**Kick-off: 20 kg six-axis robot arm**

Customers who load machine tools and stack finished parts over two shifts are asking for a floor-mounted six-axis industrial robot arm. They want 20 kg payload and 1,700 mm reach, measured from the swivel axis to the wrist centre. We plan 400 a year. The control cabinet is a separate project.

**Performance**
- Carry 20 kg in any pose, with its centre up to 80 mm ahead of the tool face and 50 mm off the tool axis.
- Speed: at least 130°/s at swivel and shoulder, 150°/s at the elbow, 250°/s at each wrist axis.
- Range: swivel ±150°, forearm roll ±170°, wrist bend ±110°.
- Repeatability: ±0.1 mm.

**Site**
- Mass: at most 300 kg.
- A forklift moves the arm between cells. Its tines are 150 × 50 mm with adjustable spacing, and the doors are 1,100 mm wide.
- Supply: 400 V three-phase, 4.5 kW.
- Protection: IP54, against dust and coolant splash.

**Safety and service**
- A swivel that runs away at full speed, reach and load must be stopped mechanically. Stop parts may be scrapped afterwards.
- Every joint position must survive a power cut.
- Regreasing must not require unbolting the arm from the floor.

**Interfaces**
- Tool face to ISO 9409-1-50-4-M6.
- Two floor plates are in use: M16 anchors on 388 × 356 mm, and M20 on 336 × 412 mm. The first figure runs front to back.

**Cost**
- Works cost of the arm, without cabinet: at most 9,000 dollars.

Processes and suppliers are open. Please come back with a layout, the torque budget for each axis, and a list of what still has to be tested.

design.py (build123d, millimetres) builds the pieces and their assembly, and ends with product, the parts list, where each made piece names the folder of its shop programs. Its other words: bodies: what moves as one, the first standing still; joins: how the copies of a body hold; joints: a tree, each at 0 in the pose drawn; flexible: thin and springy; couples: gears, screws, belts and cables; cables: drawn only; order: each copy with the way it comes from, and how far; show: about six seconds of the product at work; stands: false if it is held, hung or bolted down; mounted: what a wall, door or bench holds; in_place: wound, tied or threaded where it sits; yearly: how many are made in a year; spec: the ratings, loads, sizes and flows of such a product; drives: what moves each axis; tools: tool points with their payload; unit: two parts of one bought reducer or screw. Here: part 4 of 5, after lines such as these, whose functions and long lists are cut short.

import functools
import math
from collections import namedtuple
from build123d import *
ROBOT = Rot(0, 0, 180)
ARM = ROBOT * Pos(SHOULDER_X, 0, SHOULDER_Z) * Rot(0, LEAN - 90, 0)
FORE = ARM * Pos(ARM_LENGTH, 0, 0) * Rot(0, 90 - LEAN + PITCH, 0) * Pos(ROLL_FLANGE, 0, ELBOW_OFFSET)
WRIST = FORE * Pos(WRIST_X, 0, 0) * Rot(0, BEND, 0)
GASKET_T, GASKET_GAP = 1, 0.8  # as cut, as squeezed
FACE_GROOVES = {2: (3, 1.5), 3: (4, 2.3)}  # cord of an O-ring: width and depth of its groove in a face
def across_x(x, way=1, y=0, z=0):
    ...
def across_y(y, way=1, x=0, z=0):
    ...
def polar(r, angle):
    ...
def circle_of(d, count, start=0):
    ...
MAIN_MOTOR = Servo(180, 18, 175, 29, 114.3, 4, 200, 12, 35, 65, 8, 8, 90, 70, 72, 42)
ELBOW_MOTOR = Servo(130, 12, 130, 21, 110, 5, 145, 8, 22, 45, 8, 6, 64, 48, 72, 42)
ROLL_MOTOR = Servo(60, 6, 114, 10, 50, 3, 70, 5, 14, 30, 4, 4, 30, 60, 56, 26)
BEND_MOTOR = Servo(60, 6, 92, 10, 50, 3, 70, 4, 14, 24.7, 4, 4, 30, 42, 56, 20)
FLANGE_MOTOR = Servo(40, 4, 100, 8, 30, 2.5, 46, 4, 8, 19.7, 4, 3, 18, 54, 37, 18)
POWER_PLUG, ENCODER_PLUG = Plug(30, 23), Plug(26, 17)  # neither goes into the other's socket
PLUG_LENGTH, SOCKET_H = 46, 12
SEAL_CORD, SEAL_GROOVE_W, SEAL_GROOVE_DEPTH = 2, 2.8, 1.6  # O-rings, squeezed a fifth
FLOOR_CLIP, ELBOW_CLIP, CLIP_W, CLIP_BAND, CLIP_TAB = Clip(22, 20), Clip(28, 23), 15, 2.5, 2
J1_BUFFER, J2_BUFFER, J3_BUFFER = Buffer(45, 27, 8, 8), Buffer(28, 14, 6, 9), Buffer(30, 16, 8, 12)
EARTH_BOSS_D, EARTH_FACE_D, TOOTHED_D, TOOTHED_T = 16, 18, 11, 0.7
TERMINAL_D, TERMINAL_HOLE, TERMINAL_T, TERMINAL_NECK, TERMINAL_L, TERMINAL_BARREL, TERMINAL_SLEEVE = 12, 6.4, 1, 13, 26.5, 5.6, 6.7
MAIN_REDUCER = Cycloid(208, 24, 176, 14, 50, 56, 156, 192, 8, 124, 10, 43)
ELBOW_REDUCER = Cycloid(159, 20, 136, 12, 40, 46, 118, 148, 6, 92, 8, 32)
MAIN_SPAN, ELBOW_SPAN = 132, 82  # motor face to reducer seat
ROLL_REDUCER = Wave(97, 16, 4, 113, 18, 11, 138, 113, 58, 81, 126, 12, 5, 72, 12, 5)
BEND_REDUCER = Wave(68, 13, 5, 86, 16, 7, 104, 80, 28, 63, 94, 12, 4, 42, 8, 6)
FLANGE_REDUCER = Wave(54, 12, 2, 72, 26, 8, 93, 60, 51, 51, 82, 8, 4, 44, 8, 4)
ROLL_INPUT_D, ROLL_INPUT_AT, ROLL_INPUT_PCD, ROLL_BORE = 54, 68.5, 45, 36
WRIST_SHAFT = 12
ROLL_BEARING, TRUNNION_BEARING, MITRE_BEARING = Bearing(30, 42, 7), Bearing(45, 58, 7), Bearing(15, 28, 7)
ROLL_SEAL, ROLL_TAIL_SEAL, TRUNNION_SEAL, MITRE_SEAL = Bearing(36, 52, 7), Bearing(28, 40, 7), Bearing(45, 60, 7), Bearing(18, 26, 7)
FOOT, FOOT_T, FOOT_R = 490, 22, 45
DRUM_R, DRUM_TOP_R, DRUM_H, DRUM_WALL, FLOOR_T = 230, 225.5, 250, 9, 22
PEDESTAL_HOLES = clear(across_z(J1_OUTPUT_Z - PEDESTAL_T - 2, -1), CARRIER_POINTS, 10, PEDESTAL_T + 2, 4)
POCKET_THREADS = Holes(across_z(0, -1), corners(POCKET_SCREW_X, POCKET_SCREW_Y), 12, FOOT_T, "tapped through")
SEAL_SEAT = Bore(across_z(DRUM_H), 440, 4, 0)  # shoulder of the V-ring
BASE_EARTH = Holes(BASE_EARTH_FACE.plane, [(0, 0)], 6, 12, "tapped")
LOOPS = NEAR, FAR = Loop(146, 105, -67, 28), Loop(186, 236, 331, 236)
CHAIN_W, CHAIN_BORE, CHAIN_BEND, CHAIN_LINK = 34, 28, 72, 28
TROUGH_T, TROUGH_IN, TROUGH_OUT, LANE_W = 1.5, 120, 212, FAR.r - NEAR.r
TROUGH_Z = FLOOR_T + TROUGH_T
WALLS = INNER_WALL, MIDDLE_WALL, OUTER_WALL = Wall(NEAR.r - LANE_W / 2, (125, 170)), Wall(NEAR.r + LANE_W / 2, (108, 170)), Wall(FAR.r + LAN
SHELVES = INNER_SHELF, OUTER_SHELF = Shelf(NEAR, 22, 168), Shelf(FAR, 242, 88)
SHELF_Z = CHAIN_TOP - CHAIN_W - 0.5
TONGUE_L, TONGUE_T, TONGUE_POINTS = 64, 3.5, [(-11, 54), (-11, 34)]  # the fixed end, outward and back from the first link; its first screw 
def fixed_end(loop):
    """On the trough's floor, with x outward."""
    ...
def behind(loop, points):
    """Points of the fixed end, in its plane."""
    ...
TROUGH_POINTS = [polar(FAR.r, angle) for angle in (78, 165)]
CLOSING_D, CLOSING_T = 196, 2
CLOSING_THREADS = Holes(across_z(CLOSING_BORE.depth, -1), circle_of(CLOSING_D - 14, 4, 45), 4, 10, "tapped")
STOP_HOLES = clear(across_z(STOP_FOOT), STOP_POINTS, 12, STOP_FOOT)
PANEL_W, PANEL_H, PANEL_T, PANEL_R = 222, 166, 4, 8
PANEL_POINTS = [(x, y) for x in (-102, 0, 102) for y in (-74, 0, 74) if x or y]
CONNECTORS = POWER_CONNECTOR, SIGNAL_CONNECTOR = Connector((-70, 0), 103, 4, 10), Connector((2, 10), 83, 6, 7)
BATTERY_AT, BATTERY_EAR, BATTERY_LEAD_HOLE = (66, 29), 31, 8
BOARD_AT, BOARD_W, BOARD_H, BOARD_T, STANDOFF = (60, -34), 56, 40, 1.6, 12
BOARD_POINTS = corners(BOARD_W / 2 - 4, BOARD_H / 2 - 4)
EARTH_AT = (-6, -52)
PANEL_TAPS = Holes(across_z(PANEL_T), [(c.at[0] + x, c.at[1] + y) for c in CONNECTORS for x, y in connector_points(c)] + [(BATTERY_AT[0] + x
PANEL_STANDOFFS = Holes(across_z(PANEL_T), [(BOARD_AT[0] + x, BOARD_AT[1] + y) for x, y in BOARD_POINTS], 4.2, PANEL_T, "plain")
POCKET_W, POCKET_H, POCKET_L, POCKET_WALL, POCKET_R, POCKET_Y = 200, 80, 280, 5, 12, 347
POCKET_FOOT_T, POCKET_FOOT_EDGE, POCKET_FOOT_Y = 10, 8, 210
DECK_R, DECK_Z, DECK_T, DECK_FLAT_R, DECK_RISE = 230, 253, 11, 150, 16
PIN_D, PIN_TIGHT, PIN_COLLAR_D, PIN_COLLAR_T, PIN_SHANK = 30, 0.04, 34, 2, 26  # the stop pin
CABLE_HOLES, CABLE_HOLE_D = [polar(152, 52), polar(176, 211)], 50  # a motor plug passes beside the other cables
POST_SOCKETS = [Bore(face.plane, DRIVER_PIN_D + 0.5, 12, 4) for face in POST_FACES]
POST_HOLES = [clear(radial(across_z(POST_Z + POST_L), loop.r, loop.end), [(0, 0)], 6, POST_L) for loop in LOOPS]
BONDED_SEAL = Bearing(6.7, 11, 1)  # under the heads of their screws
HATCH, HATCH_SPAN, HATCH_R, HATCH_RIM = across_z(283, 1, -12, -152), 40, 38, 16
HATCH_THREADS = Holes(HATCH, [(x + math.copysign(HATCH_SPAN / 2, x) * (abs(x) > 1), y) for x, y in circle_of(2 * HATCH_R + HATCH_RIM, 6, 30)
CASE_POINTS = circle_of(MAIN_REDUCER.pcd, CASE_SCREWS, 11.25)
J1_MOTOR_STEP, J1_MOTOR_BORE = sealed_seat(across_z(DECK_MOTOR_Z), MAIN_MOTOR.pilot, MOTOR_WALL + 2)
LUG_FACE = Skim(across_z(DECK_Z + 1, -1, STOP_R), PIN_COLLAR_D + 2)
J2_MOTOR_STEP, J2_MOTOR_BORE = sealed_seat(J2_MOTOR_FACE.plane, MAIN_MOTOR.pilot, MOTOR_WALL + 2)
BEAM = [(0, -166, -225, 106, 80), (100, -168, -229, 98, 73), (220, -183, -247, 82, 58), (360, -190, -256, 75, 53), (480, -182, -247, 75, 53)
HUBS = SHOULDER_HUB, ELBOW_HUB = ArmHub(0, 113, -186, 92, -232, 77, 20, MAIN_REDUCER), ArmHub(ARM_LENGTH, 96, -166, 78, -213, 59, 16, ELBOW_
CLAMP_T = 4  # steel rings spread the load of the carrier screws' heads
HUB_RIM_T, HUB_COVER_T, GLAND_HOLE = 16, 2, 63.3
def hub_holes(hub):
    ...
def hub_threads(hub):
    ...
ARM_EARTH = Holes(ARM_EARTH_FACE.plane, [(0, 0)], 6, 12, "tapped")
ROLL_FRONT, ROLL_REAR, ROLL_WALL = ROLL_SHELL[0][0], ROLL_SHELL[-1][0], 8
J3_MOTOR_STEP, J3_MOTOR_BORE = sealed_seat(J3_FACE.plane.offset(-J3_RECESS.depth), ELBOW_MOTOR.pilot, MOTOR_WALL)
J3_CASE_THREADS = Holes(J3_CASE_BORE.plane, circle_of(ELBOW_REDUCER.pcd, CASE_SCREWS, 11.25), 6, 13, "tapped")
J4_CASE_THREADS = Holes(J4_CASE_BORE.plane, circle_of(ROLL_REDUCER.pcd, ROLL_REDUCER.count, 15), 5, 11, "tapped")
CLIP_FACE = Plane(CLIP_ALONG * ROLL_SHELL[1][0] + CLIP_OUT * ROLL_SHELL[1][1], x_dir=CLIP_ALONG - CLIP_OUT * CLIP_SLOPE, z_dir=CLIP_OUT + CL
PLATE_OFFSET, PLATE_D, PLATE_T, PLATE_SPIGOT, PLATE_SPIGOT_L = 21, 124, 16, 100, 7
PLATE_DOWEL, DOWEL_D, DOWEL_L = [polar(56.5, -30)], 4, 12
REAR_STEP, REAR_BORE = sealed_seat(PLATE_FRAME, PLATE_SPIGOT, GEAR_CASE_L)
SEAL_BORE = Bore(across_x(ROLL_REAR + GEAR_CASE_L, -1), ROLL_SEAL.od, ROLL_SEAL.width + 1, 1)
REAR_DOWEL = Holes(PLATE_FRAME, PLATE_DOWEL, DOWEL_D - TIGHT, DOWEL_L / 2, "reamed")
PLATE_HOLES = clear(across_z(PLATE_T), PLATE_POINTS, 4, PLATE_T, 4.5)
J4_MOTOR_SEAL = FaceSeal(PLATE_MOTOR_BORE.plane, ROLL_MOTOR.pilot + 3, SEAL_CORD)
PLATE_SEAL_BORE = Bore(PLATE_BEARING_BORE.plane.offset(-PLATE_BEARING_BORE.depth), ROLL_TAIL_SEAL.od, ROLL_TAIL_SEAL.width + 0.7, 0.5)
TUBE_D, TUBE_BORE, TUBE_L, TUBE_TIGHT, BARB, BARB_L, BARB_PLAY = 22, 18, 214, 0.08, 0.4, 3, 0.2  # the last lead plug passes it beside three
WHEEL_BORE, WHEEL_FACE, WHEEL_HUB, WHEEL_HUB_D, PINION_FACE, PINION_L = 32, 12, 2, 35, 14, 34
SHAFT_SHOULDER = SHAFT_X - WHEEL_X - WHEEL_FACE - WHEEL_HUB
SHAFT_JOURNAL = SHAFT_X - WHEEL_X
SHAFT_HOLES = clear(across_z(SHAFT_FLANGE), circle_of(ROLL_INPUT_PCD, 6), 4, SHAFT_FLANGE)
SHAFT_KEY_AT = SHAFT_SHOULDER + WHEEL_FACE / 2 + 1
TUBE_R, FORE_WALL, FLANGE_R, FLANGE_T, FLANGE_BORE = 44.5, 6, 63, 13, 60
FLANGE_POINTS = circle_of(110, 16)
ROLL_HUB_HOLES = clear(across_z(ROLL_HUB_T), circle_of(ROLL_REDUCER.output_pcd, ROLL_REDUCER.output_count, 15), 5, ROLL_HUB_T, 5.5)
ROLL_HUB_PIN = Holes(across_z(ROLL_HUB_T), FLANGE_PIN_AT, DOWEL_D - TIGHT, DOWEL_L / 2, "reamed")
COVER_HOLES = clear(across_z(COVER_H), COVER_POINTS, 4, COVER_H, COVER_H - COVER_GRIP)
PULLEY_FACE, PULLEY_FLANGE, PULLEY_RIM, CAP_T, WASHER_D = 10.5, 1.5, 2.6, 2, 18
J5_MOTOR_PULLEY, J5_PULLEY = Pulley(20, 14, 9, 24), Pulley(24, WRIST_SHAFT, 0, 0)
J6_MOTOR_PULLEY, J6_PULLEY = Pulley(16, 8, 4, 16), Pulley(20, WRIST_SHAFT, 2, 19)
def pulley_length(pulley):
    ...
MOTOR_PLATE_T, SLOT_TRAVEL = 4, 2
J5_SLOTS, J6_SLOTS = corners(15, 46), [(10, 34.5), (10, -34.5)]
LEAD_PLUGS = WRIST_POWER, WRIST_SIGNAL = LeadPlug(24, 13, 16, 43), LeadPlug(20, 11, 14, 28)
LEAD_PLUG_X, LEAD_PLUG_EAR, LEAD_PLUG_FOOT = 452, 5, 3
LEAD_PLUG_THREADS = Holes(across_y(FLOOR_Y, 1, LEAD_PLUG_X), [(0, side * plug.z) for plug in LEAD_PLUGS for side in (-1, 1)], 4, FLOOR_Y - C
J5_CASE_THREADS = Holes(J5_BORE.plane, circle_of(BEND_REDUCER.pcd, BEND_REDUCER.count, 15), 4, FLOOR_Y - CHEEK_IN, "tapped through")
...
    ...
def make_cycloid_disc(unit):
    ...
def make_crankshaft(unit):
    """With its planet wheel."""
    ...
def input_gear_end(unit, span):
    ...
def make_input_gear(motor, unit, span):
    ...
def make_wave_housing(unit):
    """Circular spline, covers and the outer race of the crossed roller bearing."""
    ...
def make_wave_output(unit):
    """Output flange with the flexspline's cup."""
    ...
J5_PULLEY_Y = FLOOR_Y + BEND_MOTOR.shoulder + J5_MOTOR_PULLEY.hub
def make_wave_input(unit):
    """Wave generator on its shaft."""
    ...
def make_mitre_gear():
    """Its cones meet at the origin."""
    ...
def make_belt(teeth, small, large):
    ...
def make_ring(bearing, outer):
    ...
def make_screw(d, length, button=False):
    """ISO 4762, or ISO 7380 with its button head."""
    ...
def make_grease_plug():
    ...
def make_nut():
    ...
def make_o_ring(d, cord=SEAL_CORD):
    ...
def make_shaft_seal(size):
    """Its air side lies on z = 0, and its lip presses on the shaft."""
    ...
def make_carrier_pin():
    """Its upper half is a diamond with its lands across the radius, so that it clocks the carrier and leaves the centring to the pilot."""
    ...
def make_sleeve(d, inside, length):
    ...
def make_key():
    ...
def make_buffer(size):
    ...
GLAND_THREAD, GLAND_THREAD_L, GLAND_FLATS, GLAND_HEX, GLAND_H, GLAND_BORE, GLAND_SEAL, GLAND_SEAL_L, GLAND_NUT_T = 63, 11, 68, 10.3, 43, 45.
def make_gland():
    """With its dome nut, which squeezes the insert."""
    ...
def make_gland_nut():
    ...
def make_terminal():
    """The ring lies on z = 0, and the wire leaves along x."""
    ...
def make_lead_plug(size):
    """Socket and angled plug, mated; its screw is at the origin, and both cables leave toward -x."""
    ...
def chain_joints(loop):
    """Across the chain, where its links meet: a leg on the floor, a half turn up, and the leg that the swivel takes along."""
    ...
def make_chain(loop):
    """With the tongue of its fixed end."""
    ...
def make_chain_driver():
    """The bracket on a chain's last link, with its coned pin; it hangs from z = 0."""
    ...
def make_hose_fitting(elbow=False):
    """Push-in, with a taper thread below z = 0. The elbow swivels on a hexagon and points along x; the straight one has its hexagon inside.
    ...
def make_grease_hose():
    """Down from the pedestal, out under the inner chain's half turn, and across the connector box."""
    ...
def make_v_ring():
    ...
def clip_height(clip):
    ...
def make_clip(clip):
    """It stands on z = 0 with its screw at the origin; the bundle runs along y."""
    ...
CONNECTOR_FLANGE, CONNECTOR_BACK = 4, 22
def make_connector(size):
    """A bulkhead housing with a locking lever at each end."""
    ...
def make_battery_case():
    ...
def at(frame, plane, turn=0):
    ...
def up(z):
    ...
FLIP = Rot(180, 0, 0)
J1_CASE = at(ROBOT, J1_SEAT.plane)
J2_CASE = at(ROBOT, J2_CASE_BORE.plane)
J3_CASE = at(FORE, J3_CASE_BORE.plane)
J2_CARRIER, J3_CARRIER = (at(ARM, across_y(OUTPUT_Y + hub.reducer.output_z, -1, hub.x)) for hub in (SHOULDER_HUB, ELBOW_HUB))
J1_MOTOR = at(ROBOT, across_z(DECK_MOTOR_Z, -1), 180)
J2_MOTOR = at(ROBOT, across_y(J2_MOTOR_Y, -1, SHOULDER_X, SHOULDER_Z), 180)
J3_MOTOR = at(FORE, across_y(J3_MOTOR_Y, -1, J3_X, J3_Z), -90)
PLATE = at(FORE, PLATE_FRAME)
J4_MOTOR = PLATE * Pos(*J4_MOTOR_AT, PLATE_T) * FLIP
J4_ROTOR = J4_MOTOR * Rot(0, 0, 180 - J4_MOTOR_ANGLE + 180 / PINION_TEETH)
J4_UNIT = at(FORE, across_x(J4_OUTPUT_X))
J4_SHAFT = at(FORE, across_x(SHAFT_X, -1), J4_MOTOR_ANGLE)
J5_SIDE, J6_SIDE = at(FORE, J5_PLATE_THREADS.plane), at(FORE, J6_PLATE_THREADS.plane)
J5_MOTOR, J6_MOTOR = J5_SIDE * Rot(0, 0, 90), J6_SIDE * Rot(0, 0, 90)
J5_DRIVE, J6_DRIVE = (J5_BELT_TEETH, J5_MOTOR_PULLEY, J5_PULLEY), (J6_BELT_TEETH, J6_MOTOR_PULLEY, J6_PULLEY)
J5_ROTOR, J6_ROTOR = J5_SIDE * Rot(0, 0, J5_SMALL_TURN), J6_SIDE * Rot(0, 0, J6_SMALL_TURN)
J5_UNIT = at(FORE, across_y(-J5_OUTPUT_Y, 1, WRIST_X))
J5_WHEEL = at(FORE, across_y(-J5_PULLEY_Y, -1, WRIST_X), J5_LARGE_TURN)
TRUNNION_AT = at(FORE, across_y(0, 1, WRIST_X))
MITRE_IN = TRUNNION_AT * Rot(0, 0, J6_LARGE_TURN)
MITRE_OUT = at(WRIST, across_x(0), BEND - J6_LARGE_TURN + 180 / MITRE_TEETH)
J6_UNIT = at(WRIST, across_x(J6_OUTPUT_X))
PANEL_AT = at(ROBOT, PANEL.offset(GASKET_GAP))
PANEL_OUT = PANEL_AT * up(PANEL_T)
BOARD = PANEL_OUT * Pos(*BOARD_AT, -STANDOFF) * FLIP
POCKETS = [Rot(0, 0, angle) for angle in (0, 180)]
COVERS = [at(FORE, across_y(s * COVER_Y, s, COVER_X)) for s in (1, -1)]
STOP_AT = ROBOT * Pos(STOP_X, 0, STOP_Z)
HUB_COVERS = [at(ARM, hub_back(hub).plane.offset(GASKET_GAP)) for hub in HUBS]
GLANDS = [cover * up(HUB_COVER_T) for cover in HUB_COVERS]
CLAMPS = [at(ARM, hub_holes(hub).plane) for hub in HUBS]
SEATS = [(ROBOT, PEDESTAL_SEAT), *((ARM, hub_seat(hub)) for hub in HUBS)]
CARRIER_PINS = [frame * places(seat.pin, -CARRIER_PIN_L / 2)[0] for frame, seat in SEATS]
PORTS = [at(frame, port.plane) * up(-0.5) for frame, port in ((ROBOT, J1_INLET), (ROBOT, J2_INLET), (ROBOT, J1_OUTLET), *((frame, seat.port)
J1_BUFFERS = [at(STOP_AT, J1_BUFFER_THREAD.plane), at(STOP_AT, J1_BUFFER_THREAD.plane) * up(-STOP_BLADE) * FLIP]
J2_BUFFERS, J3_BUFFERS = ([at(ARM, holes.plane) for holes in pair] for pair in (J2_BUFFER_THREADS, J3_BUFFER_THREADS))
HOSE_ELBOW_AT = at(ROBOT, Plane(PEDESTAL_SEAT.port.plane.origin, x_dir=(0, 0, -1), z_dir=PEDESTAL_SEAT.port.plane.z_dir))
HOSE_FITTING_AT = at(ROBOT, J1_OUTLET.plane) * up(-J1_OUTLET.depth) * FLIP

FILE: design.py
FLOOR_CLIPS, TONGUE_HEADS = zip(*[[at(ROBOT, fixed_end(loop)) * Pos(x, y, TONGUE_T) for x, y in behind(loop, TONGUE_POINTS)] for loop in LOOPS])
DRIVERS = [at(ROBOT, socket.plane) * up(-socket.depth) * FLIP for socket in POST_SOCKETS]
HATCH_AT = at(ROBOT, HATCH.offset(GASKET_GAP))
POST_SEALS = [ROBOT * place for holes in POST_HOLES for place in places(holes)]
ELBOW_CLIP_AT = at(FORE, CLIP_FACE)
J5_POWER_AT, J6_POWER_AT, J5_SIGNAL_AT, J6_SIGNAL_AT = LEAD_PLUGS_AT = [FORE * place for place in places(LEAD_PLUG_THREADS)]
# Earth points: the bare face, and the way each of its ring terminals points
Earth = namedtuple("Earth", "place turns")
EARTHS = PLATE_BOND, BASE_BOND, ARM_BOND = Earth(PANEL_AT * Pos(*EARTH_AT) * FLIP, (180, 225)), Earth(at(ROBOT, BASE_EARTH.plane), (15, 55)), Earth(at(ARM, ARM_EARTH.plane), (180,))
# Split inserts that seal and grip the cables, their walls squeezed a tenth or more: place, free diameter, length
Insert = namedtuple("Insert", "place d length")
DECK_INSERTS = [Insert(ROBOT * Pos(*hole, DECK_Z + 17), CABLE_HOLE_D + 3, 20) for hole in CABLE_HOLES]
GLAND_INSERTS = [Insert(gland * up(GLAND_HEX + GLAND_SEAL_L / 2), GLAND_SEAL + 4, GLAND_SEAL_L) for gland in GLANDS]
TUBE_INSERT = Insert(at(FORE, across_x(ROLL_REAR - PLATE_T + 2)), TUBE_BORE + 1.1, 10)
FOREARM_INSERT = Insert(at(FORE, across_x(205)), 2 * (TUBE_R - FORE_WALL) + 6, 30)


def terminals(earth):
    return [earth.place * up(TOOTHED_T + k * TERMINAL_T) * Rot(0, 0, turn) for k, turn in enumerate(earth.turns)]


def earth_head(earth):
    return earth.place * up(TOOTHED_T + len(earth.turns) * TERMINAL_T)


def face_ring(frame, seal):
    """A seal's O-ring, on the floor of its groove."""
    return at(frame, seal.plane) * up(seal.cord / 2 - FACE_GROOVES[seal.cord][1]) * make_o_ring(seal.bore, seal.cord)


def step_ring(frame, step):
    """The O-ring round a pilot, on the floor of its step."""
    return at(frame, step.plane) * up(SEAL_CORD / 2 - step.depth) * make_o_ring(round(step.d - 2 * SEAL_GROOVE_W))


def floor_of(frame, seat):
    return at(frame, seat.plane) * up(-seat.depth)


def on(frame, points, z=0):
    return [frame * Pos(x, y, z) for x, y in points]


def sunk(frame, holes):
    """The floors of a pattern's counterbores."""
    return [frame * place for place in places(holes, -holes.sink_depth)]


def motor_screws(frame, motor):
    return on(frame * FLIP, circle_of(motor.pcd, 4, 45), motor.flange)


def pulley_end(frame, pulley):
    return frame * up(pulley_length(pulley))


J5_SMALL, J6_SMALL, J6_LARGE = J5_ROTOR * up(BEND_MOTOR.shoulder), J6_ROTOR * up(FLANGE_MOTOR.shoulder), MITRE_IN * up(TRUNNION_OUT)
CAPS = [pulley_end(J5_SMALL, J5_MOTOR_PULLEY), pulley_end(J6_LARGE, J6_PULLEY), pulley_end(J5_WHEEL, J5_PULLEY), pulley_end(J6_SMALL, J6_MOTOR_PULLEY)]
WASHERS = [J4_ROTOR * up(ROLL_MOTOR.shoulder + PINION_SEAT), MITRE_IN * up(MITRE_FRONT) * FLIP, MITRE_OUT * up(MITRE_FRONT) * FLIP]

# Every socket screw: thread, length, and where the heads bear. All but those of the earth points are set with medium thread lock, which also seals through holes.
SCREWS = {
    "Stop block screw": (12, 30, sunk(STOP_AT, STOP_HOLES)),
    "Closing plate screw": (4, 10, [ROBOT * p for p in places(CLOSING_THREADS, CLOSING_T)]),
    "Pocket screw": (12, 30, on(ROBOT, POCKET_THREADS.points, FOOT_T + POCKET_FOOT_T)),
    "Connector plate screw": (5, 12, on(PANEL_OUT, PANEL_POINTS)),
    "Connector screw": (4, 8, on(PANEL_OUT, PANEL_TAPS.points, CONNECTOR_FLANGE)),
    "Earth stud": (6, 20, [earth_head(PLATE_BOND)]),
    "Earth screw": (6, 12, [earth_head(BASE_BOND), earth_head(ARM_BOND)]),
    "Clip screw": (6, 12, [ELBOW_CLIP_AT * up(CLIP_TAB)]),
    "Trough screw": (6, 12, on(ROBOT, TROUGH_POINTS, TROUGH_Z)),
    "Chain screw": (6, 16, [*(clip * up(CLIP_TAB) for clip in FLOOR_CLIPS), *TONGUE_HEADS]),
    "Hatch screw": (5, 12, on(HATCH_AT, HATCH_THREADS.points, HUB_COVER_T)),
    "Chain driver screw": (6, 45, [seal * up(BONDED_SEAL.width) for seal in POST_SEALS]),
    "Board screw": (3, 8, on(BOARD, BOARD_POINTS, BOARD_T)),
    "J1 carrier screw": (10, 40, sunk(ROBOT, PEDESTAL_HOLES)),
    "J1 case screw": (8, 40, on(J1_CASE, CASE_POINTS, MAIN_REDUCER.flange)),
    "J2 case screw": (8, 40, on(J2_CASE, CASE_POINTS, MAIN_REDUCER.flange)),
    "J3 case screw": (6, 30, on(J3_CASE, J3_CASE_THREADS.points, ELBOW_REDUCER.flange)),
    "J2 carrier screw": (10, 40, on(CLAMPS[0], hub_holes(SHOULDER_HUB).points, CLAMP_T)),
    "J3 carrier screw": (8, 35, on(CLAMPS[1], hub_holes(ELBOW_HUB).points, CLAMP_T)),
    "J1 motor screw": (12, 35, motor_screws(J1_MOTOR, MAIN_MOTOR)),
    "J2 motor screw": (12, 35, motor_screws(J2_MOTOR, MAIN_MOTOR)),
    "J3 motor screw": (8, 25, motor_screws(J3_MOTOR, ELBOW_MOTOR)),
    "J4 motor screw": (5, 14, motor_screws(J4_MOTOR, ROLL_MOTOR)),
    "J5 motor screw": (4, 10, motor_screws(J5_MOTOR, BEND_MOTOR)),
    "J6 motor screw": (4, 8, motor_screws(J6_MOTOR, FLANGE_MOTOR)),
    "Input gear screw": (8, 70, [m * up(input_gear_end(MAIN_REDUCER, MAIN_SPAN)) for m in (J1_MOTOR, J2_MOTOR)]),
    "J3 input gear screw": (6, 35, [J3_MOTOR * up(input_gear_end(ELBOW_REDUCER, ELBOW_SPAN))]),
    "Hub cover screw": (5, 12, [p for frame, hub in zip(HUB_COVERS, HUBS) for p in on(frame, hub_threads(hub).points, HUB_COVER_T)]),
    "J4 case screw": (5, 20, on(J4_UNIT, J4_CASE_THREADS.points, -ROLL_REDUCER.flange_at)),
    "Roll shaft screw": (4, 12, sunk(J4_SHAFT, SHAFT_HOLES)),
    "Roll plate screw": (4, 20, sunk(PLATE, PLATE_HOLES)),
    "Roll hub screw": (5, 14, sunk(J4_UNIT, ROLL_HUB_HOLES)),
    "Forearm screw": (6, 25, on(at(FORE, across_x(0)), FLANGE_POINTS)),
    "J5 case screw": (4, 16, [FORE * p for p in places(J5_CASE_THREADS, BEND_REDUCER.flange)]),
    "J5 output screw": (6, 16, on(at(WRIST, across_y(J5_OUTPUT_WALL - J5_OUTPUT_Y)), WRIST_OUTPUT_HOLES.points)),
    "Trunnion screw": (4, 14, sunk(TRUNNION_AT, TRUNNION_HOLES)),
    "J5 plate screw": (4, 12, on(J5_SIDE, J5_SLOTS, MOTOR_PLATE_T)),
    "J6 plate screw": (4, 12, on(J6_SIDE, J6_SLOTS, MOTOR_PLATE_T)),
    "Lead plug screw": (4, 10, [plug * up(LEAD_PLUG_FOOT) for plug in LEAD_PLUGS_AT]),
    "J6 case screw": (4, 16, on(J6_UNIT, NOSE_THREADS.points, -FLANGE_REDUCER.flange_at)),
    "Tool flange screw": (4, 14, sunk(J6_UNIT, TOOL_HOLES)),
    "End screw": (4, 10, [p * up(CAP_T) for p in WASHERS + CAPS[:3]]),
    "J6 pulley screw": (3, 8, [CAPS[3] * up(CAP_T)]),
    "Cover screw": (4, 12, [p for cover in COVERS for p in sunk(cover, COVER_HOLES)]),
}
BUTTON_SCREWS = ("End screw",)  # low heads, which turn close under the wrist covers


def screws(name):
    d, length, where = SCREWS[name]
    return [place * make_screw(d, length, name in BUTTON_SCREWS) for place in where]


def each(where, piece):
    return [place * piece for place in where]


def bearing_places(frame, unit):
    return [frame * up(-unit.back), frame * up(cycloid_layout(unit)[3])]


def disc_places(frame, unit):
    return [frame * up(cycloid_layout(unit)[2] + DISC_GAP + k * (disc_thickness(unit) + DISC_GAP)) for k in range(2)]


def crank_places(frame, unit):
    return on(frame, crank_points(unit))


MAIN_MOTORS, MAIN_CASES, MAIN_CARRIERS = [J1_MOTOR, J2_MOTOR], [J1_CASE, J2_CASE], [J1_CASE, J2_CARRIER]
PLUGGED = [(J1_MOTOR, MAIN_MOTOR), (J2_MOTOR, MAIN_MOTOR), (J3_MOTOR, ELBOW_MOTOR)]
MITRE_BEARINGS = [TRUNNION_AT * up(z) for z in (TRUNNION_IN, TRUNNION_OUT - MITRE_BEARING.width)]


# ================================================================ harness
def route(body, frame, *points):
    return [(body, (frame * Pos(*p)).position) for p in points]


def round_j1(body, *points):
    """Each point is a radius, an angle and a height."""
    return route(body, ROBOT, *[(*polar(r, angle), z) for r, angle, z in points])


def headings(course):
    """The direction at each point: that of the arc through it and its neighbours."""
    chords = [b - a for (_, a), (_, b) in zip(course, course[1:])]
    inner = [(a * (b.length / a.length) + b * (a.length / b.length)).normalized() for a, b in zip(chords, chords[1:])]
    first, last = (2 * c.normalized().dot(t) * c.normalized() - t for c, t in ((chords[0], inner[0]), (chords[-1], inner[-1])))
    return [first, *inner, last]


def beside(course, r, angle):
    """The course of one cable of a bundle."""
    side, out = Vector(0, 0, 1), []
    for (body, p), t in zip(course, headings(course)):
        side = (side - t * side.dot(t)).normalized()
        u, v = polar(r, angle)
        out.append((body, p + side * u + t.cross(side) * v))
    return out


def cable(d, finish, course):
    return {"d": d, "finish": finish, "through": [[body, [round(v, 1) for v in p], [round(v, 3) for v in t]] for (body, p), t in zip(course, headings(course))]}


def rolling_loop(loop):
    """Through the floor clip and along the chain."""
    joints = chain_joints(loop)[::2]
    turn = min(range(len(joints)), key=lambda k: abs(joints[k].z_dir.Z - 1)) + 1
    out, back = TONGUE_POINTS[0][0] + FLOOR_CLIP.offset, TONGUE_POINTS[0][1]
    start = route("base", at(ROBOT, fixed_end(loop).offset(CHAIN_W / 2)), *behind(loop, [(out, back + CLIP_W / 2), (out, back - CLIP_W / 2), (out / 2, (back - CLIP_W / 2) / 2)]))
    return start + route("base", ROBOT, *[j.origin for j in joints[:turn]]) + route("swivel", ROBOT, *[j.origin for j in joints[turn:]])


def through_deck(hole):
    return route("swivel", ROBOT, *[(*hole, DECK_Z + z) for z in (2, 15, 28)])


def through_gland(gland):
    """From the outside in."""
    return route("lower arm", gland, *[(0, 0, z) for z in (GLAND_H + 6, GLAND_H / 2 + 8, 8, 2)])


def from_connector(connector, across, row):
    return route("base", PANEL_OUT * Pos(*connector.at), *[(across, row, -CONNECTOR_BACK - z) for z in (0, 8)])

def from_terminal(body, terminal):
    return route(body, terminal, *[(TERMINAL_L + x, 0, TERMINAL_BARREL / 2) for x in (0, 4)])


def plug_end(body, frame, socket, *lead):
    """The last points of a cable, in the frame of its plug."""
    return route(body, at(frame, socket), *lead, (0, 0, PLUG_LENGTH))


def lead_plug_end(place, plug, height):
    """The harness comes to the upper half of a lead plug, and the motor's lead to the lower."""
    return route("forearm", place, *[(-LEAD_PLUG_EAR - plug.length - x, 0, height * plug.height) for x in (12, 0)])


# Service loops between the connectors and the floor clips let the connector plate come 150 out of the base
NEAR_SLACK = route("base", ROBOT, (-233, 60, 130), (-217, 33, 131), (-220, -13, 134), (-221, -45, 138), (-220, -73, 127), (-220, -88, 95), (-221, -74, 63), (-222, -48, 51), (-218, 0, 54), (-206, 48, 47), (-182, 92, 42), (-145, 120, 41))
FAR_SLACK = round_j1("base", (200, 157, 77), (189, 149, 73), (186, 142, 74), (186, 134.5, 85), (186, 131, 111), (186, 134.5, 137), (186, 142, 148), (186, 156, 147), (186, 171, 139))
EARTH_SLACK = route("base", ROBOT, (-273, 49, 52), (-258, 54, 52), (-241, 37, 53), (-238, -5, 53), (-237, -42, 56), (-236, -64, 73), (-225, -67, 97), (-206, -46, 106), (-205, 0, 110), (-192, 45, 110), (-155, 74, 105))
NEAR_LOOP = [*rolling_loop(NEAR), *round_j1("swivel", (147, 43, 191), (150, 49.5, 208), (152, 52, 232)), *through_deck(CABLE_HOLES[0])]
DECK_RUN = route("swivel", ROBOT, (90, 133, 308), (76, 166, 322), (55, 196, 318))
J1_RUN = route("swivel", ROBOT, (-5, 200, 310), (-72, 162, 324), (-124, 106, 344), (-164, 56, 368), (-194, 29, 400))
J2_RUN = route("swivel", ROBOT, (14, 212, 318), (-16, 217, 348), (-22, 215, 388))
FAR_LOOP = [*round_j1("base", (188, 185, 116), (193, 197, 78), (201, 208, 49)), *rolling_loop(FAR), *round_j1("swivel", (184, 221.5, 193), (179, 214, 216)), *through_deck(CABLE_HOLES[1])]
SHOULDER_BOW = route("swivel", ROBOT, (-145, -102, 308), (-116, -152, 324), (-58, -218, 320), (15, -280, 328), (92, -337, 360), (158, -353, 404), (193, -319, 427))
THROUGH_ARM = route("lower arm", ARM, (11, -209, 0), (40, -197, 0), *[(x, (inner + outer) / 2, 0) for x, inner, outer, _, _ in BEAM[1:-1]], (672, -180, 0), (699, -191, 0))
ELBOW_BOW = route("elbow", FORE, (-259, -301, -166), (-226, -326, -130), (-172, -308, -80), (-112, -229, -42), (-58, -138, -34)) + route("elbow", ELBOW_CLIP_AT, *[(ELBOW_CLIP.offset, y, clip_height(ELBOW_CLIP)) for y in (CLIP_W, -CLIP_W)]) + route("elbow", FORE, (-42, -20, -122))
J3_RUN = route("elbow", FORE, (-64, 8, -184), (-104, 34, -250), (-152, 68, -296), (-200, 102, -322))
J4_RUN = route("elbow", FORE, (-64, 22, -138), (-104, 66, -124), (-152, 100, -80), (-205, 98, -38))
J4_TAIL = route("elbow", FORE, (-255, 66, -22), (-296, 42, -17))
# Where a run forks to its motor's two plugs
Fork = namedtuple("Fork", "power signal")
J1_FORK = Fork(plug_end("swivel", J1_MOTOR, power_socket(MAIN_MOTOR), (6, 14, 81)), plug_end("swivel", J1_MOTOR, encoder_socket(MAIN_MOTOR), (22, 48, 108), (6, 9, 78)))
J2_FORK = Fork(plug_end("swivel", J2_MOTOR, power_socket(MAIN_MOTOR), (9, -8, 86)), plug_end("swivel", J2_MOTOR, encoder_socket(MAIN_MOTOR), (6, 8, 106)))
J3_FORK = Fork(plug_end("elbow", J3_MOTOR, power_socket(ELBOW_MOTOR), (31, -6, 73)), plug_end("elbow", J3_MOTOR, encoder_socket(ELBOW_MOTOR), (24, 8, 72)))
# A coil of slack in the forearm takes the twist of J4
COIL_R, COIL_TURN, COIL_START, COIL_END = 24, 45, 6, 182
COIL_SHARES = [math.sin(math.pi / 2 * min(1, k / 9, (24 - k) / 9)) ** 2 for k in range(25)]
COIL = [(COIL_START + (COIL_END - COIL_START) * k / 24, *polar(COIL_R * share, COIL_TURN * (sum(COIL_SHARES[:k]) + share / 2))) for k, share in enumerate(COIL_SHARES)]
THROUGH_ROLL = [*route("elbow", FORE, (-252, 74, -14), (-276, 42, -4), (-268, 10, 0), (-242, 0, 0), (-222, 0, 0), (-190, 0, 0), (-110, 0, 0), (-30, 0, 0)), *route("forearm", FORE, (-8, 0, 0), *COIL, (196, 0, 0), (224, 0, 0))]
TO_J1, TO_J2 = (NEAR_SLACK + NEAR_LOOP + DECK_RUN + run for run in (J1_RUN, J2_RUN))
TO_SHOULDER = FAR_SLACK + FAR_LOOP + SHOULDER_BOW + through_gland(GLANDS[0])
ARM_TRUNK = TO_SHOULDER + THROUGH_ARM + through_gland(GLANDS[1])[::-1] + ELBOW_BOW
LANE, TUBE_LANE, FIRST_LANE = 7.8, 4.5, 165  # from the middle of the trunk to its outer cables, and the same in the cable tube; the angle at which they start


def lane(course, number):
    """One of the eight places round the middle of the trunk."""
    return beside(course, LANE, FIRST_LANE + 45 * number)


def to_wrist(number, tube_angle, plug_at, plug, side):
    """Along the trunk, closer together through the cable tube, and out to a lead plug above (1) or below (-1) the J6 belt."""
    course, z = ARM_TRUNK + J4_RUN + THROUGH_ROLL, side * plug.z
    rise = [(290, 16, 0.6 * z), (335, 27, z), (358, 42, z), (377, 61, z), (396, 66, z)] if plug is WRIST_POWER else [(290, 12, side * 17), (332, 25, side * 33), (354, 43, side * 35), (371, 60, side * 35), (394, 65, side * 32)]
    return lane(course, number)[: -len(THROUGH_ROLL)] + beside(course, TUBE_LANE, FIRST_LANE + tube_angle)[-len(THROUGH_ROLL) :] + route("forearm", FORE, *rise) + lead_plug_end(plug_at, plug, 0.75)


def tie(d, course, k):
    """A cable tie round a sleeve, at one of its points."""
    (body, p), t = course[k], headings(course)[k]
    return cable(2.5, "black plastic", route(body, Plane(p, z_dir=t).location, *[(*polar(d / 2, 45 * n), 0) for n in range(9)]))


POWER, SIGNAL, EARTH, SLEEVE = "black rubber", "#23262b rubber", "#7fae2c rubber", "#8e9097 plastic"
SLEEVES = [  # fabric, over the bundles where they lie in the open
    (36, DECK_RUN + J1_RUN),
    (32, DECK_RUN[-1:] + J2_RUN),
    (26, SHOULDER_BOW + TO_SHOULDER[-4:-3]),
    (26, ARM_TRUNK[-len(ELBOW_BOW) - 1 :]),
    (36, ELBOW_BOW[-1:] + J3_RUN),
    (34, ELBOW_BOW[-1:] + J4_RUN + J4_TAIL),
    (17, J4_RUN[-2:] + THROUGH_ROLL[:4]),
    *[(22, run[-2:] + branch) for run, fork in ((J1_RUN, J1_FORK), (J2_RUN, J2_FORK), (J3_RUN, J3_FORK)) for branch in fork],
]
# Supply, from a cabinet that is left out; all cables end at the two connectors of the base. They are robot cables for +-360 degrees of twist a metre.
#   Motor rails: six servo drivers on 400 V three-phase, 4.5 kW in all, behind a 16 A breaker and two contactors that the stop button opens.
#   Brake rail: 24 V 4 A, fused, one output of the cabinet for each brake; a brake closes when its output is off.
#   Encoder rail: 5 V 1 A from the drivers, RS-485; 3.6 V from the battery through the board's fuse and diode keeps the turn counts.
#   J1, J2: drivers 1 and 2, 8 A rated, limited to 12 A peak; 4 x 2.5 + 2 x 0.5 mm2 (U, V, W, earth, brake), 11 across, power connector to motor plug.
#   J3: driver 3, 4 A rated, limited to 9 A peak; 4 x 1.5 + 2 x 0.5 mm2, 9 across, through the lower arm.
#   J4, J5, J6: drivers 4 to 6, 2 A rated, 6 A peak at most; 4 x 0.5 + 2 x 0.25 mm2, 6 across; J5 and J6 through the cable tube, to the plugs of their motors' leads.
#   Encoders 1 to 6: inputs of their drivers; three shielded pairs (5 V, data, battery), 5 across, signal connector to encoder plug or lead plug.
#   Earth: 4 mm2 from the power connector to the stud on the connector plate, on to the base, and on to the lower arm;
#   swivel, elbow housing and forearm are earthed by the earth cores of the two motors that each carries on bare faces.
CABLES = [
    cable(11, POWER, from_connector(POWER_CONNECTOR, 0, 21) + beside(TO_J1, 5.5, 180) + J1_FORK.power),
    cable(5, SIGNAL, from_connector(SIGNAL_CONNECTOR, 0, 4) + route("base", ROBOT, (-218, -24, 117), (-209, -50, 121)) + beside(TO_J1, 7, 270)[5:] + J1_FORK.signal),
    cable(11, POWER, from_connector(POWER_CONNECTOR, 0, 32) + beside(TO_J2, 5.5, 0) + J2_FORK.power),
    cable(5, SIGNAL, from_connector(SIGNAL_CONNECTOR, 0, 22) + beside(TO_J2, 7, 90)[3:] + J2_FORK.signal),
    cable(9, POWER, from_connector(POWER_CONNECTOR, 0, -20) + ARM_TRUNK + J3_RUN + J3_FORK.power),
    cable(5, SIGNAL, from_connector(SIGNAL_CONNECTOR, 9, -19) + lane(ARM_TRUNK + J3_RUN, 6) + J3_FORK.signal),
    cable(6, POWER, from_connector(POWER_CONNECTOR, -6, -28) + lane(ARM_TRUNK + J4_RUN + J4_TAIL, 1) + route("elbow", at(J4_MOTOR, power_socket(ROLL_MOTOR)), (0, 4, 18), (0, 0, 0))),
    cable(5, SIGNAL, from_connector(SIGNAL_CONNECTOR, -8, -8) + route("base", ROBOT, (-228, 48, 104), (-214, 82, 94), (-190, 91, 76)) + lane(ARM_TRUNK + J4_RUN + J4_TAIL, 2)[1:] + route("elbow", at(J4_MOTOR, encoder_socket(ROLL_MOTOR)), (0, 12, 24), (0, 0, 0))),
    cable(6, POWER, from_connector(POWER_CONNECTOR, 8, -24) + to_wrist(7, 315, J5_POWER_AT, WRIST_POWER, 1)),
    cable(5, SIGNAL, from_connector(SIGNAL_CONNECTOR, 1, -10) + to_wrist(4, 225, J5_SIGNAL_AT, WRIST_SIGNAL, 1)),
    cable(6, POWER, from_connector(POWER_CONNECTOR, -8, -16) + to_wrist(3, 135, J6_POWER_AT, WRIST_POWER, -1)),
    cable(5, SIGNAL, from_connector(SIGNAL_CONNECTOR, -8, -24) + route("base", ROBOT, (-212, 48, 68)) + to_wrist(0, 45, J6_SIGNAL_AT, WRIST_SIGNAL, -1)),
    # The leads of the wrist motors
    cable(6, POWER, route("forearm", FORE, (375, 25, 34.5), (375.5, 36, 40), (382, 51, 42.5), (394, 58, 43)) + lead_plug_end(J5_POWER_AT, WRIST_POWER, 0.25)),
    cable(5, SIGNAL, route("forearm", FORE, (384, 52.5, 34), (398, 57, 33)) + lead_plug_end(J5_SIGNAL_AT, WRIST_SIGNAL, 0.25)),
    cable(6, POWER, route("forearm", FORE, (325.5, -15, -24.5), (330, 0, -30), (346, 18, -41), (365, 33, -43), (379, 50, -43), (395, 58, -43)) + lead_plug_end(J6_POWER_AT, WRIST_POWER, 0.25)),
    cable(5, SIGNAL, route("forearm", FORE, (330, -50, -24.5), (337, -34, -27), (346, -10, -34), (362, 20, -35), (374, 42, -35), (389, 56, -34)) + lead_plug_end(J6_SIGNAL_AT, WRIST_SIGNAL, 0.25)),
    # Earth leads
    cable(4, EARTH, from_terminal("base", terminals(PLATE_BOND)[1]) + route("base", PANEL_OUT, (-35, -22, -16), (-36, -11, -39), (-48, -2, -46)) + from_connector(POWER_CONNECTOR, 8, 4)[::-1]),
    cable(4, EARTH, from_terminal("base", terminals(PLATE_BOND)[0]) + EARTH_SLACK + from_terminal("base", terminals(BASE_BOND)[0])[::-1]),
    cable(4, EARTH, from_terminal("base", terminals(BASE_BOND)[1]) + route("base", ROBOT, (-142, 48, 106), (-166, 40, 114), (-180, 14, 120)) + lane(TO_SHOULDER, 5)[len(FAR_SLACK) :] + route("lower arm", ARM, (-18, -214, 0), (-39, -205, 0), (-49, -189, 0), (-43, -176, 0)) + from_terminal("lower arm", terminals(ARM_BOND)[0])[::-1]),
    *[cable(1.6, finish, route("base", PANEL_OUT * Pos(BATTERY_AT[0] + side, 0), (0, BATTERY_AT[1], -PANEL_T - 1), (0, BATTERY_AT[1], -12), (-2, 14, -30), (-5, -10, -30), (BOARD_AT[0] - BATTERY_AT[0], BOARD_AT[1] + 12, -STANDOFF - BOARD_T))) for side, finish in ((-1, "red rubber"), (1, "black rubber"))],
    cable(4, SIGNAL, route("base", PANEL_OUT, (BOARD_AT[0], BOARD_AT[1] - 12, -STANDOFF - BOARD_T), (55, -37, -32), (42, -12, -39), (22, 14, -45)) + from_connector(SIGNAL_CONNECTOR, 10, 14)[::-1]),
    *[cable(d, SLEEVE, course) for d, course in SLEEVES],
    *[tie(d, course, -1) for d, course in SLEEVES if d > 30],
]


def make_insert(insert):
    """Pierced where each cable passes."""
    with BuildPart() as plug:
        Cylinder(insert.d / 2, insert.length)
        for lead in CABLES:
            points = [(insert.place.inverse() * Pos(*p)).position for _, p, _ in lead["through"]]
            for a, b in zip(points, points[1:]):
                if a.Z * b.Z < 0 and (middle := a + (b - a) * (a.Z / (a.Z - b.Z))).length < insert.d / 2:
                    rod(Plane(middle, z_dir=b - a), lead["d"], -insert.length, insert.length, Mode.SUBTRACT)
    return plug.part


if __name__ == "__main__":
    assembly = Compound(children=[
        ROBOT * make_base(),  # Base-1
        STOP_AT * make_stop_block(),  # Stop block-1
        *each(J1_BUFFERS, make_buffer(J1_BUFFER)),  # Swivel buffer
        at(ROBOT, CLOSING_THREADS.plane) * make_closing_plate(),  # Closing plate-1
        *each([p * up(FOOT_T) for p in POCKETS], make_pocket_foot()),  # Pocket foot
        *each([p * Pos(0, POCKET_Y, FOOT_T + POCKET_FOOT_T + POCKET_H / 2) for p in POCKETS], make_fork_pocket()),  # Fork pocket
        PANEL_AT * up(-(GASKET_GAP + GASKET_T) / 2) * make_connector_gasket(),  # Connector gasket-1
        PANEL_AT * make_connector_plate(),  # Connector plate-1
        PANEL_OUT * Pos(*POWER_CONNECTOR.at) * make_connector(POWER_CONNECTOR),  # Power connector-1
        PANEL_OUT * Pos(*SIGNAL_CONNECTOR.at) * make_connector(SIGNAL_CONNECTOR),  # Signal connector-1
        PANEL_OUT * Pos(*BATTERY_AT) * make_battery_case(),  # Encoder battery-1
        *each([p * FLIP for p in on(PANEL_OUT, PANEL_STANDOFFS.points)], make_sleeve(PANEL_STANDOFFS.d, 3, STANDOFF)),  # Standoff
        BOARD * make_battery_board(),  # Battery board-1
        PANEL_OUT * Pos(*EARTH_AT) * make_nut(),  # Earth nut-1
        *each([earth.place for earth in EARTHS], make_sleeve(TOOTHED_D, TERMINAL_HOLE, TOOTHED_T)),  # Toothed washer
        *each([p for earth in EARTHS for p in terminals(earth)], make_terminal()),  # Ring terminal
        ROBOT * up(FLOOR_T) * make_trough_floor(),  # Trough floor-1
        ROBOT * up(TROUGH_Z) * make_trough_wall(INNER_WALL),  # Inner trough wall-1
        ROBOT * up(TROUGH_Z) * make_trough_wall(MIDDLE_WALL),  # Middle trough wall-1
        ROBOT * up(TROUGH_Z) * make_trough_wall(OUTER_WALL),  # Outer trough wall-1
        ROBOT * up(SHELF_Z - TROUGH_T) * make_chain_shelf(INNER_SHELF),  # Inner chain shelf-1
        ROBOT * up(SHELF_Z - TROUGH_T) * make_chain_shelf(OUTER_SHELF),  # Outer chain shelf-1
        HOSE_ELBOW_AT * make_hose_fitting(elbow=True),  # Grease hose elbow-1
        HOSE_FITTING_AT * make_hose_fitting(),  # Grease hose fitting-1
        ROBOT * make_grease_hose(),  # Grease hose-1
        ROBOT * make_chain(NEAR),  # Inner cable chain-1
        ROBOT * make_chain(FAR),  # Outer cable chain-1
        DRIVERS[0] * make_chain_driver(),  # Inner chain driver-1
        DRIVERS[1] * make_chain_driver(),  # Outer chain driver-1
        *each(CARRIER_PINS, make_carrier_pin()),  # Carrier pin
        *[face_ring(frame, seat.seal) for frame, seat in SEATS[:2]],  # Main carrier O-ring
        face_ring(ARM, SEATS[2][1].seal),  # J3 carrier O-ring-1
        *[face_ring(frame, seat.inner_seal) for frame, seat in SEATS[:2]],  # Main carrier inner O-ring
        face_ring(ARM, SEATS[2][1].inner_seal),  # J3 carrier inner O-ring-1
        ROBOT * make_swivel(),  # Swivel-1
        HATCH_AT * up(-(GASKET_GAP + GASKET_T) / 2) * make_hatch_gasket(),  # Hatch gasket-1
        HATCH_AT * make_hatch_cover(),  # Hatch cover-1
        at(ROBOT, LUG_FACE.plane) * make_stop_pin(),  # Stop pin-1
        at(ROBOT, LUG_FACE.plane) * up(PIN_COLLAR_T) * make_stop_sleeve(),  # Stop sleeve-1
        ROBOT * up(DRUM_H - SEAL_SEAT.depth) * make_v_ring(),  # Swivel V-ring-1
        *each(FLOOR_CLIPS, make_clip(FLOOR_CLIP)),  # Floor clip
        DECK_INSERTS[0].place * make_insert(DECK_INSERTS[0]),  # Motor cable bush-1
        DECK_INSERTS[1].place * make_insert(DECK_INSERTS[1]),  # Arm cable bush-1
        *each(MAIN_CASES, make_reducer_case(MAIN_REDUCER)),  # Main reducer case
        *each([p for c in MAIN_CASES for p in bearing_places(c, MAIN_REDUCER)], make_main_bearing(MAIN_REDUCER)),  # Main reducer bearing
        *each([c * up(MAIN_REDUCER.front - 6) for c in MAIN_CASES], make_reducer_seal(MAIN_REDUCER)),  # Main reducer seal
        *each(MAIN_CARRIERS, make_reducer_carrier(MAIN_REDUCER)),  # Main reducer carrier
        *each([p for c in MAIN_CARRIERS for p in disc_places(c, MAIN_REDUCER)], make_cycloid_disc(MAIN_REDUCER)),  # Main reducer disc
        *each([p for c in MAIN_CARRIERS for p in crank_places(c, MAIN_REDUCER)], make_crankshaft(MAIN_REDUCER)),  # Main reducer crankshaft
        *each(MAIN_MOTORS, make_input_gear(MAIN_MOTOR, MAIN_REDUCER, MAIN_SPAN)),  # Main input gear
        *each([c * up(-MAIN_REDUCER.back / 2) for c in MAIN_CASES], make_o_ring(MAIN_REDUCER.pilot - 3)),  # Main case O-ring
        *each(MAIN_MOTORS, make_motor_frame(MAIN_MOTOR)),  # Main motor frame
        *each(MAIN_MOTORS, make_motor_stator(MAIN_MOTOR)),  # Main motor stator
        *each(MAIN_MOTORS, make_motor_rotor(MAIN_MOTOR)),  # Main motor rotor
        *each(MAIN_MOTORS, make_motor_brake(MAIN_MOTOR)),  # Main motor brake
        *each(MAIN_MOTORS, make_motor_encoder(MAIN_MOTOR)),  # Main motor encoder
        *[step_ring(ROBOT, step) for step in (J1_MOTOR_STEP, J2_MOTOR_STEP)],  # Main motor O-ring
        step_ring(FORE, J3_MOTOR_STEP),  # J3 motor O-ring-1
        *each([at(frame, power_socket(motor)) for frame, motor in PLUGGED], make_motor_plug(POWER_PLUG)),  # Motor plug
        *each([at(frame, encoder_socket(motor)) for frame, motor in PLUGGED], make_motor_plug(ENCODER_PLUG)),  # Encoder plug
        *each(PORTS, make_grease_plug()),  # Grease plug
        ARM * make_lower_arm(),  # Lower arm-1
        HUB_COVERS[0] * make_hub_cover(SHOULDER_HUB),  # Shoulder hub cover-1
        HUB_COVERS[1] * make_hub_cover(ELBOW_HUB),  # Elbow hub cover-1
        HUB_COVERS[0] * up(-(GASKET_GAP + GASKET_T) / 2) * make_hub_gasket(SHOULDER_HUB),  # Shoulder hub gasket-1
        HUB_COVERS[1] * up(-(GASKET_GAP + GASKET_T) / 2) * make_hub_gasket(ELBOW_HUB),  # Elbow hub gasket-1
        CLAMPS[0] * make_clamp_ring(SHOULDER_HUB),  # Shoulder clamp ring-1
        CLAMPS[1] * make_clamp_ring(ELBOW_HUB),  # Elbow clamp ring-1
        GLANDS[0] * make_gland(),  # Shoulder gland-1
        GLANDS[1] * make_gland(),  # Elbow gland-1
        GLAND_INSERTS[0].place * make_insert(GLAND_INSERTS[0]),  # Shoulder gland insert-1
        GLAND_INSERTS[1].place * make_insert(GLAND_INSERTS[1]),  # Elbow gland insert-1
        *each([c * up(-GLAND_NUT_T) for c in HUB_COVERS], make_gland_nut()),  # Gland nut
        *each(J2_BUFFERS, make_buffer(J2_BUFFER)),  # Stop buffer
        *each(J3_BUFFERS, make_buffer(J3_BUFFER)),  # Elbow buffer
        FORE * make_elbow_housing(),  # Elbow housing-1
        J3_CASE * make_reducer_case(ELBOW_REDUCER),  # J3 reducer case-1
        *each(bearing_places(J3_CASE, ELBOW_REDUCER), make_main_bearing(ELBOW_REDUCER)),  # J3 reducer bearing
        J3_CASE * up(ELBOW_REDUCER.front - 6) * make_reducer_seal(ELBOW_REDUCER),  # J3 reducer seal-1
        J3_CARRIER * make_reducer_carrier(ELBOW_REDUCER),  # J3 reducer carrier-1
        *each(disc_places(J3_CARRIER, ELBOW_REDUCER), make_cycloid_disc(ELBOW_REDUCER)),  # J3 reducer disc
        *each(crank_places(J3_CARRIER, ELBOW_REDUCER), make_crankshaft(ELBOW_REDUCER)),  # J3 reducer crankshaft
        J3_MOTOR * make_input_gear(ELBOW_MOTOR, ELBOW_REDUCER, ELBOW_SPAN),  # J3 input gear-1
        J3_CASE * up(-ELBOW_REDUCER.back / 2) * make_o_ring(ELBOW_REDUCER.pilot - 3),  # J3 case O-ring-1
        J3_MOTOR * make_motor_frame(ELBOW_MOTOR),  # J3 motor frame-1
        J3_MOTOR * make_motor_stator(ELBOW_MOTOR),  # J3 motor stator-1
        J3_MOTOR * make_motor_rotor(ELBOW_MOTOR),  # J3 motor rotor-1
        J3_MOTOR * make_motor_brake(ELBOW_MOTOR),  # J3 motor brake-1
        J3_MOTOR * make_motor_encoder(ELBOW_MOTOR),  # J3 motor encoder-1
        J4_UNIT * make_wave_housing(ROLL_REDUCER),  # J4 reducer housing-1
        J4_UNIT * make_wave_output(ROLL_REDUCER),  # J4 reducer output-1
        J4_SHAFT * up(-ROLL_INPUT_AT) * FLIP * make_wave_input(ROLL_REDUCER),  # J4 wave generator-1
        J4_SHAFT * make_roll_shaft(),  # Roll shaft-1
        J4_SHAFT * up(SHAFT_SHOULDER) * make_roll_wheel(),  # Roll wheel-1
        *each([at(J4_SHAFT, key_plane(WHEEL_BORE, SHAFT_KEY_AT)), *(at(MITRE_IN, key_plane(WRIST_SHAFT, z)) for z in MITRE_KEYS_AT)], make_key()),  # Key
        J4_SHAFT * up(SHAFT_JOURNAL) * make_ring(ROLL_BEARING, False),  # Roll bearing inner ring-1
        J4_SHAFT * up(SHAFT_JOURNAL) * make_ring(ROLL_BEARING, True),  # Roll bearing outer ring-1
        PLATE * make_roll_motor_plate(),  # Roll motor plate-1
        step_ring(FORE, REAR_STEP),  # Roll plate O-ring-1
        face_ring(PLATE, J4_MOTOR_SEAL),  # J4 motor O-ring-1
        floor_of(FORE, SEAL_BORE) * make_shaft_seal(ROLL_SEAL),  # Roll shaft seal-1
        floor_of(PLATE, PLATE_SEAL_BORE) * make_shaft_seal(ROLL_TAIL_SEAL),  # Roll tail seal-1
        *each([FORE * places(REAR_DOWEL, -DOWEL_L / 2)[0], J4_UNIT * places(ROLL_HUB_PIN, -DOWEL_L / 2)[0]], make_sleeve(DOWEL_D, 0, DOWEL_L)),  # Dowel
        at(FORE, across_x(ROLL_REAR - PLATE_T)) * make_cable_tube(),  # Cable tube-1
        TUBE_INSERT.place * make_insert(TUBE_INSERT),  # Tube cable bush-1
        ELBOW_CLIP_AT * make_clip(ELBOW_CLIP),  # Elbow clip-1
        J4_MOTOR * make_motor_frame(ROLL_MOTOR),  # J4 motor frame-1
        J4_MOTOR * make_motor_stator(ROLL_MOTOR),  # J4 motor stator-1
        J4_ROTOR * make_motor_rotor(ROLL_MOTOR),  # J4 motor rotor-1
        J4_MOTOR * make_motor_brake(ROLL_MOTOR),  # J4 motor brake-1
        J4_MOTOR * make_motor_encoder(ROLL_MOTOR),  # J4 motor encoder-1
        J4_ROTOR * up(ROLL_MOTOR.shoulder) * make_roll_pinion(),  # Roll pinion-1
        *each(WASHERS, make_end_washer()),  # End washer
        J4_UNIT * make_roll_hub(),  # Roll hub-1
        FORE * make_forearm(),  # Forearm-1
        FOREARM_INSERT.place * make_insert(FOREARM_INSERT),  # Forearm cable foam-1
        *each(COVERS, make_wrist_cover()),  # Wrist cover
        *each([c * up(-(GASKET_GAP + GASKET_T) / 2) for c in COVERS], make_cover_gasket()),  # Cover gasket
        J5_SIDE * make_motor_plate(BEND_MOTOR),  # J5 motor plate-1
        J5_MOTOR * make_motor_frame(BEND_MOTOR),  # J5 motor frame-1
        J5_MOTOR * make_motor_stator(BEND_MOTOR),  # J5 motor stator-1
        J5_ROTOR * make_motor_rotor(BEND_MOTOR),  # J5 motor rotor-1
        J5_MOTOR * make_motor_brake(BEND_MOTOR),  # J5 motor brake-1
        J5_MOTOR * make_motor_encoder(BEND_MOTOR),  # J5 motor encoder-1
        J6_SIDE * make_motor_plate(FLANGE_MOTOR),  # J6 motor plate-1
        J6_MOTOR * make_motor_frame(FLANGE_MOTOR),  # J6 motor frame-1
        J6_MOTOR * make_motor_stator(FLANGE_MOTOR),  # J6 motor stator-1
        J6_ROTOR * make_motor_rotor(FLANGE_MOTOR),  # J6 motor rotor-1
        J6_MOTOR * make_motor_brake(FLANGE_MOTOR),  # J6 motor brake-1
        J6_MOTOR * make_motor_encoder(FLANGE_MOTOR),  # J6 motor encoder-1
        *each(LEAD_PLUGS_AT[:2], make_lead_plug(WRIST_POWER)),  # Motor lead plug

        *each(LEAD_PLUGS_AT[2:], make_lead_plug(WRIST_SIGNAL)),  # Encoder lead plug
        J5_SMALL * make_pulley(J5_MOTOR_PULLEY),  # J5 motor pulley-1
        J5_WHEEL * make_pulley(J5_PULLEY),  # J5 reducer pulley-1
        J6_SMALL * make_pulley(J6_MOTOR_PULLEY),  # J6 motor pulley-1
        J6_LARGE * make_pulley(J6_PULLEY),  # J6 shaft pulley-1
        *each(CAPS[:2], make_pulley_cap(J6_PULLEY)),  # Pulley cap
        CAPS[2] * make_pulley_cap(J5_PULLEY),  # Large pulley cap-1
        CAPS[3] * make_pulley_cap(J6_MOTOR_PULLEY, FLANGE_MOTOR.end_screw),  # Small pulley cap-1
        J5_SIDE * up(BEND_MOTOR.shoulder + pulley_length(J5_MOTOR_PULLEY) - PULLEY_FACE / 2) * make_belt(*J5_DRIVE),  # J5 belt-1
        J6_SIDE * up(FLANGE_MOTOR.shoulder + pulley_length(J6_MOTOR_PULLEY) - PULLEY_FACE / 2) * make_belt(*J6_DRIVE),  # J6 belt-1
        J5_UNIT * make_wave_housing(BEND_REDUCER),  # J5 reducer housing-1
        at(WRIST, across_y(-J5_OUTPUT_Y)) * make_wave_output(BEND_REDUCER),  # J5 reducer output-1
        J5_WHEEL * up(J5_OUTPUT_Y - J5_PULLEY_Y) * FLIP * make_wave_input(BEND_REDUCER),  # J5 wave generator-1
        TRUNNION_AT * make_trunnion(),  # Trunnion-1
        floor_of(WRIST, WRIST_BEARING_BORE) * make_ring(TRUNNION_BEARING, False),  # Trunnion bearing inner ring-1
        floor_of(WRIST, WRIST_BEARING_BORE) * make_ring(TRUNNION_BEARING, True),  # Trunnion bearing outer ring-1
        floor_of(WRIST, WRIST_SEAL_BORE) * up(TRUNNION_SEAL.width) * FLIP * make_shaft_seal(TRUNNION_SEAL),  # Trunnion seal-1
        TRUNNION_AT * up(MITRE_SEAL_AT) * FLIP * make_shaft_seal(MITRE_SEAL),  # Mitre shaft seal-1
        *each(MITRE_BEARINGS, make_ring(MITRE_BEARING, False)),  # Mitre bearing inner ring
        *each(MITRE_BEARINGS, make_ring(MITRE_BEARING, True)),  # Mitre bearing outer ring
        MITRE_IN * make_mitre_shaft(),  # Mitre shaft-1
        *each([MITRE_IN * up(MITRE_BACK + k * SHIM.width) for k in range(2)], make_sleeve(SHIM.od, SHIM.bore, SHIM.width)),  # Mitre shim
        *each([MITRE_IN, MITRE_OUT], make_mitre_gear()),  # Mitre gear
        WRIST * make_wrist_housing(),  # Wrist housing-1
        face_ring(WRIST, J5_OUTPUT_SEAL),  # J5 output O-ring-1
        step_ring(WRIST, NOSE_STEP),  # J6 case O-ring-1
        J6_UNIT * make_wave_housing(FLANGE_REDUCER),  # J6 reducer housing-1
        J6_UNIT * make_wave_output(FLANGE_REDUCER),  # J6 reducer output-1
        MITRE_OUT * up(J6_OUTPUT_X) * make_wave_input(FLANGE_REDUCER),  # J6 wave generator-1
        J6_UNIT * make_tool_flange(),  # Tool flange-1
        *screws("Stop block screw"),  # Stop block screw
        *screws("Closing plate screw"),  # Closing plate screw
        *screws("Pocket screw"),  # Pocket screw
        *screws("Connector plate screw"),  # Connector plate screw
        *screws("Connector screw"),  # Connector screw
        *screws("Earth stud"),  # Earth stud
        *screws("Earth screw"),  # Earth screw
        *screws("Clip screw"),  # Clip screw
        *screws("Trough screw"),  # Trough screw
        *screws("Chain screw"),  # Chain screw
        *screws("Hatch screw"),  # Hatch screw
        *each(POST_SEALS, make_sleeve(BONDED_SEAL.od, BONDED_SEAL.bore, BONDED_SEAL.width)),  # Bonded seal
        *screws("Chain driver screw"),  # Chain driver screw
        *screws("Board screw"),  # Board screw
        *screws("J1 carrier screw"),  # J1 carrier screw
        *screws("J1 case screw"),  # J1 case screw
        *screws("J2 case screw"),  # J2 case screw
        *screws("J3 case screw"),  # J3 case screw
        *screws("J2 carrier screw"),  # J2 carrier screw
        *screws("J3 carrier screw"),  # J3 carrier screw
        *screws("J1 motor screw"),  # J1 motor screw
        *screws("J2 motor screw"),  # J2 motor screw
        *screws("J3 motor screw"),  # J3 motor screw
        *screws("J4 motor screw"),  # J4 motor screw
        *screws("J5 motor screw"),  # J5 motor screw
        *screws("J6 motor screw"),  # J6 motor screw
        *screws("Input gear screw"),  # Input gear screw
        *screws("J3 input gear screw"),  # J3 input gear screw
        *screws("Hub cover screw"),  # Hub cover screw
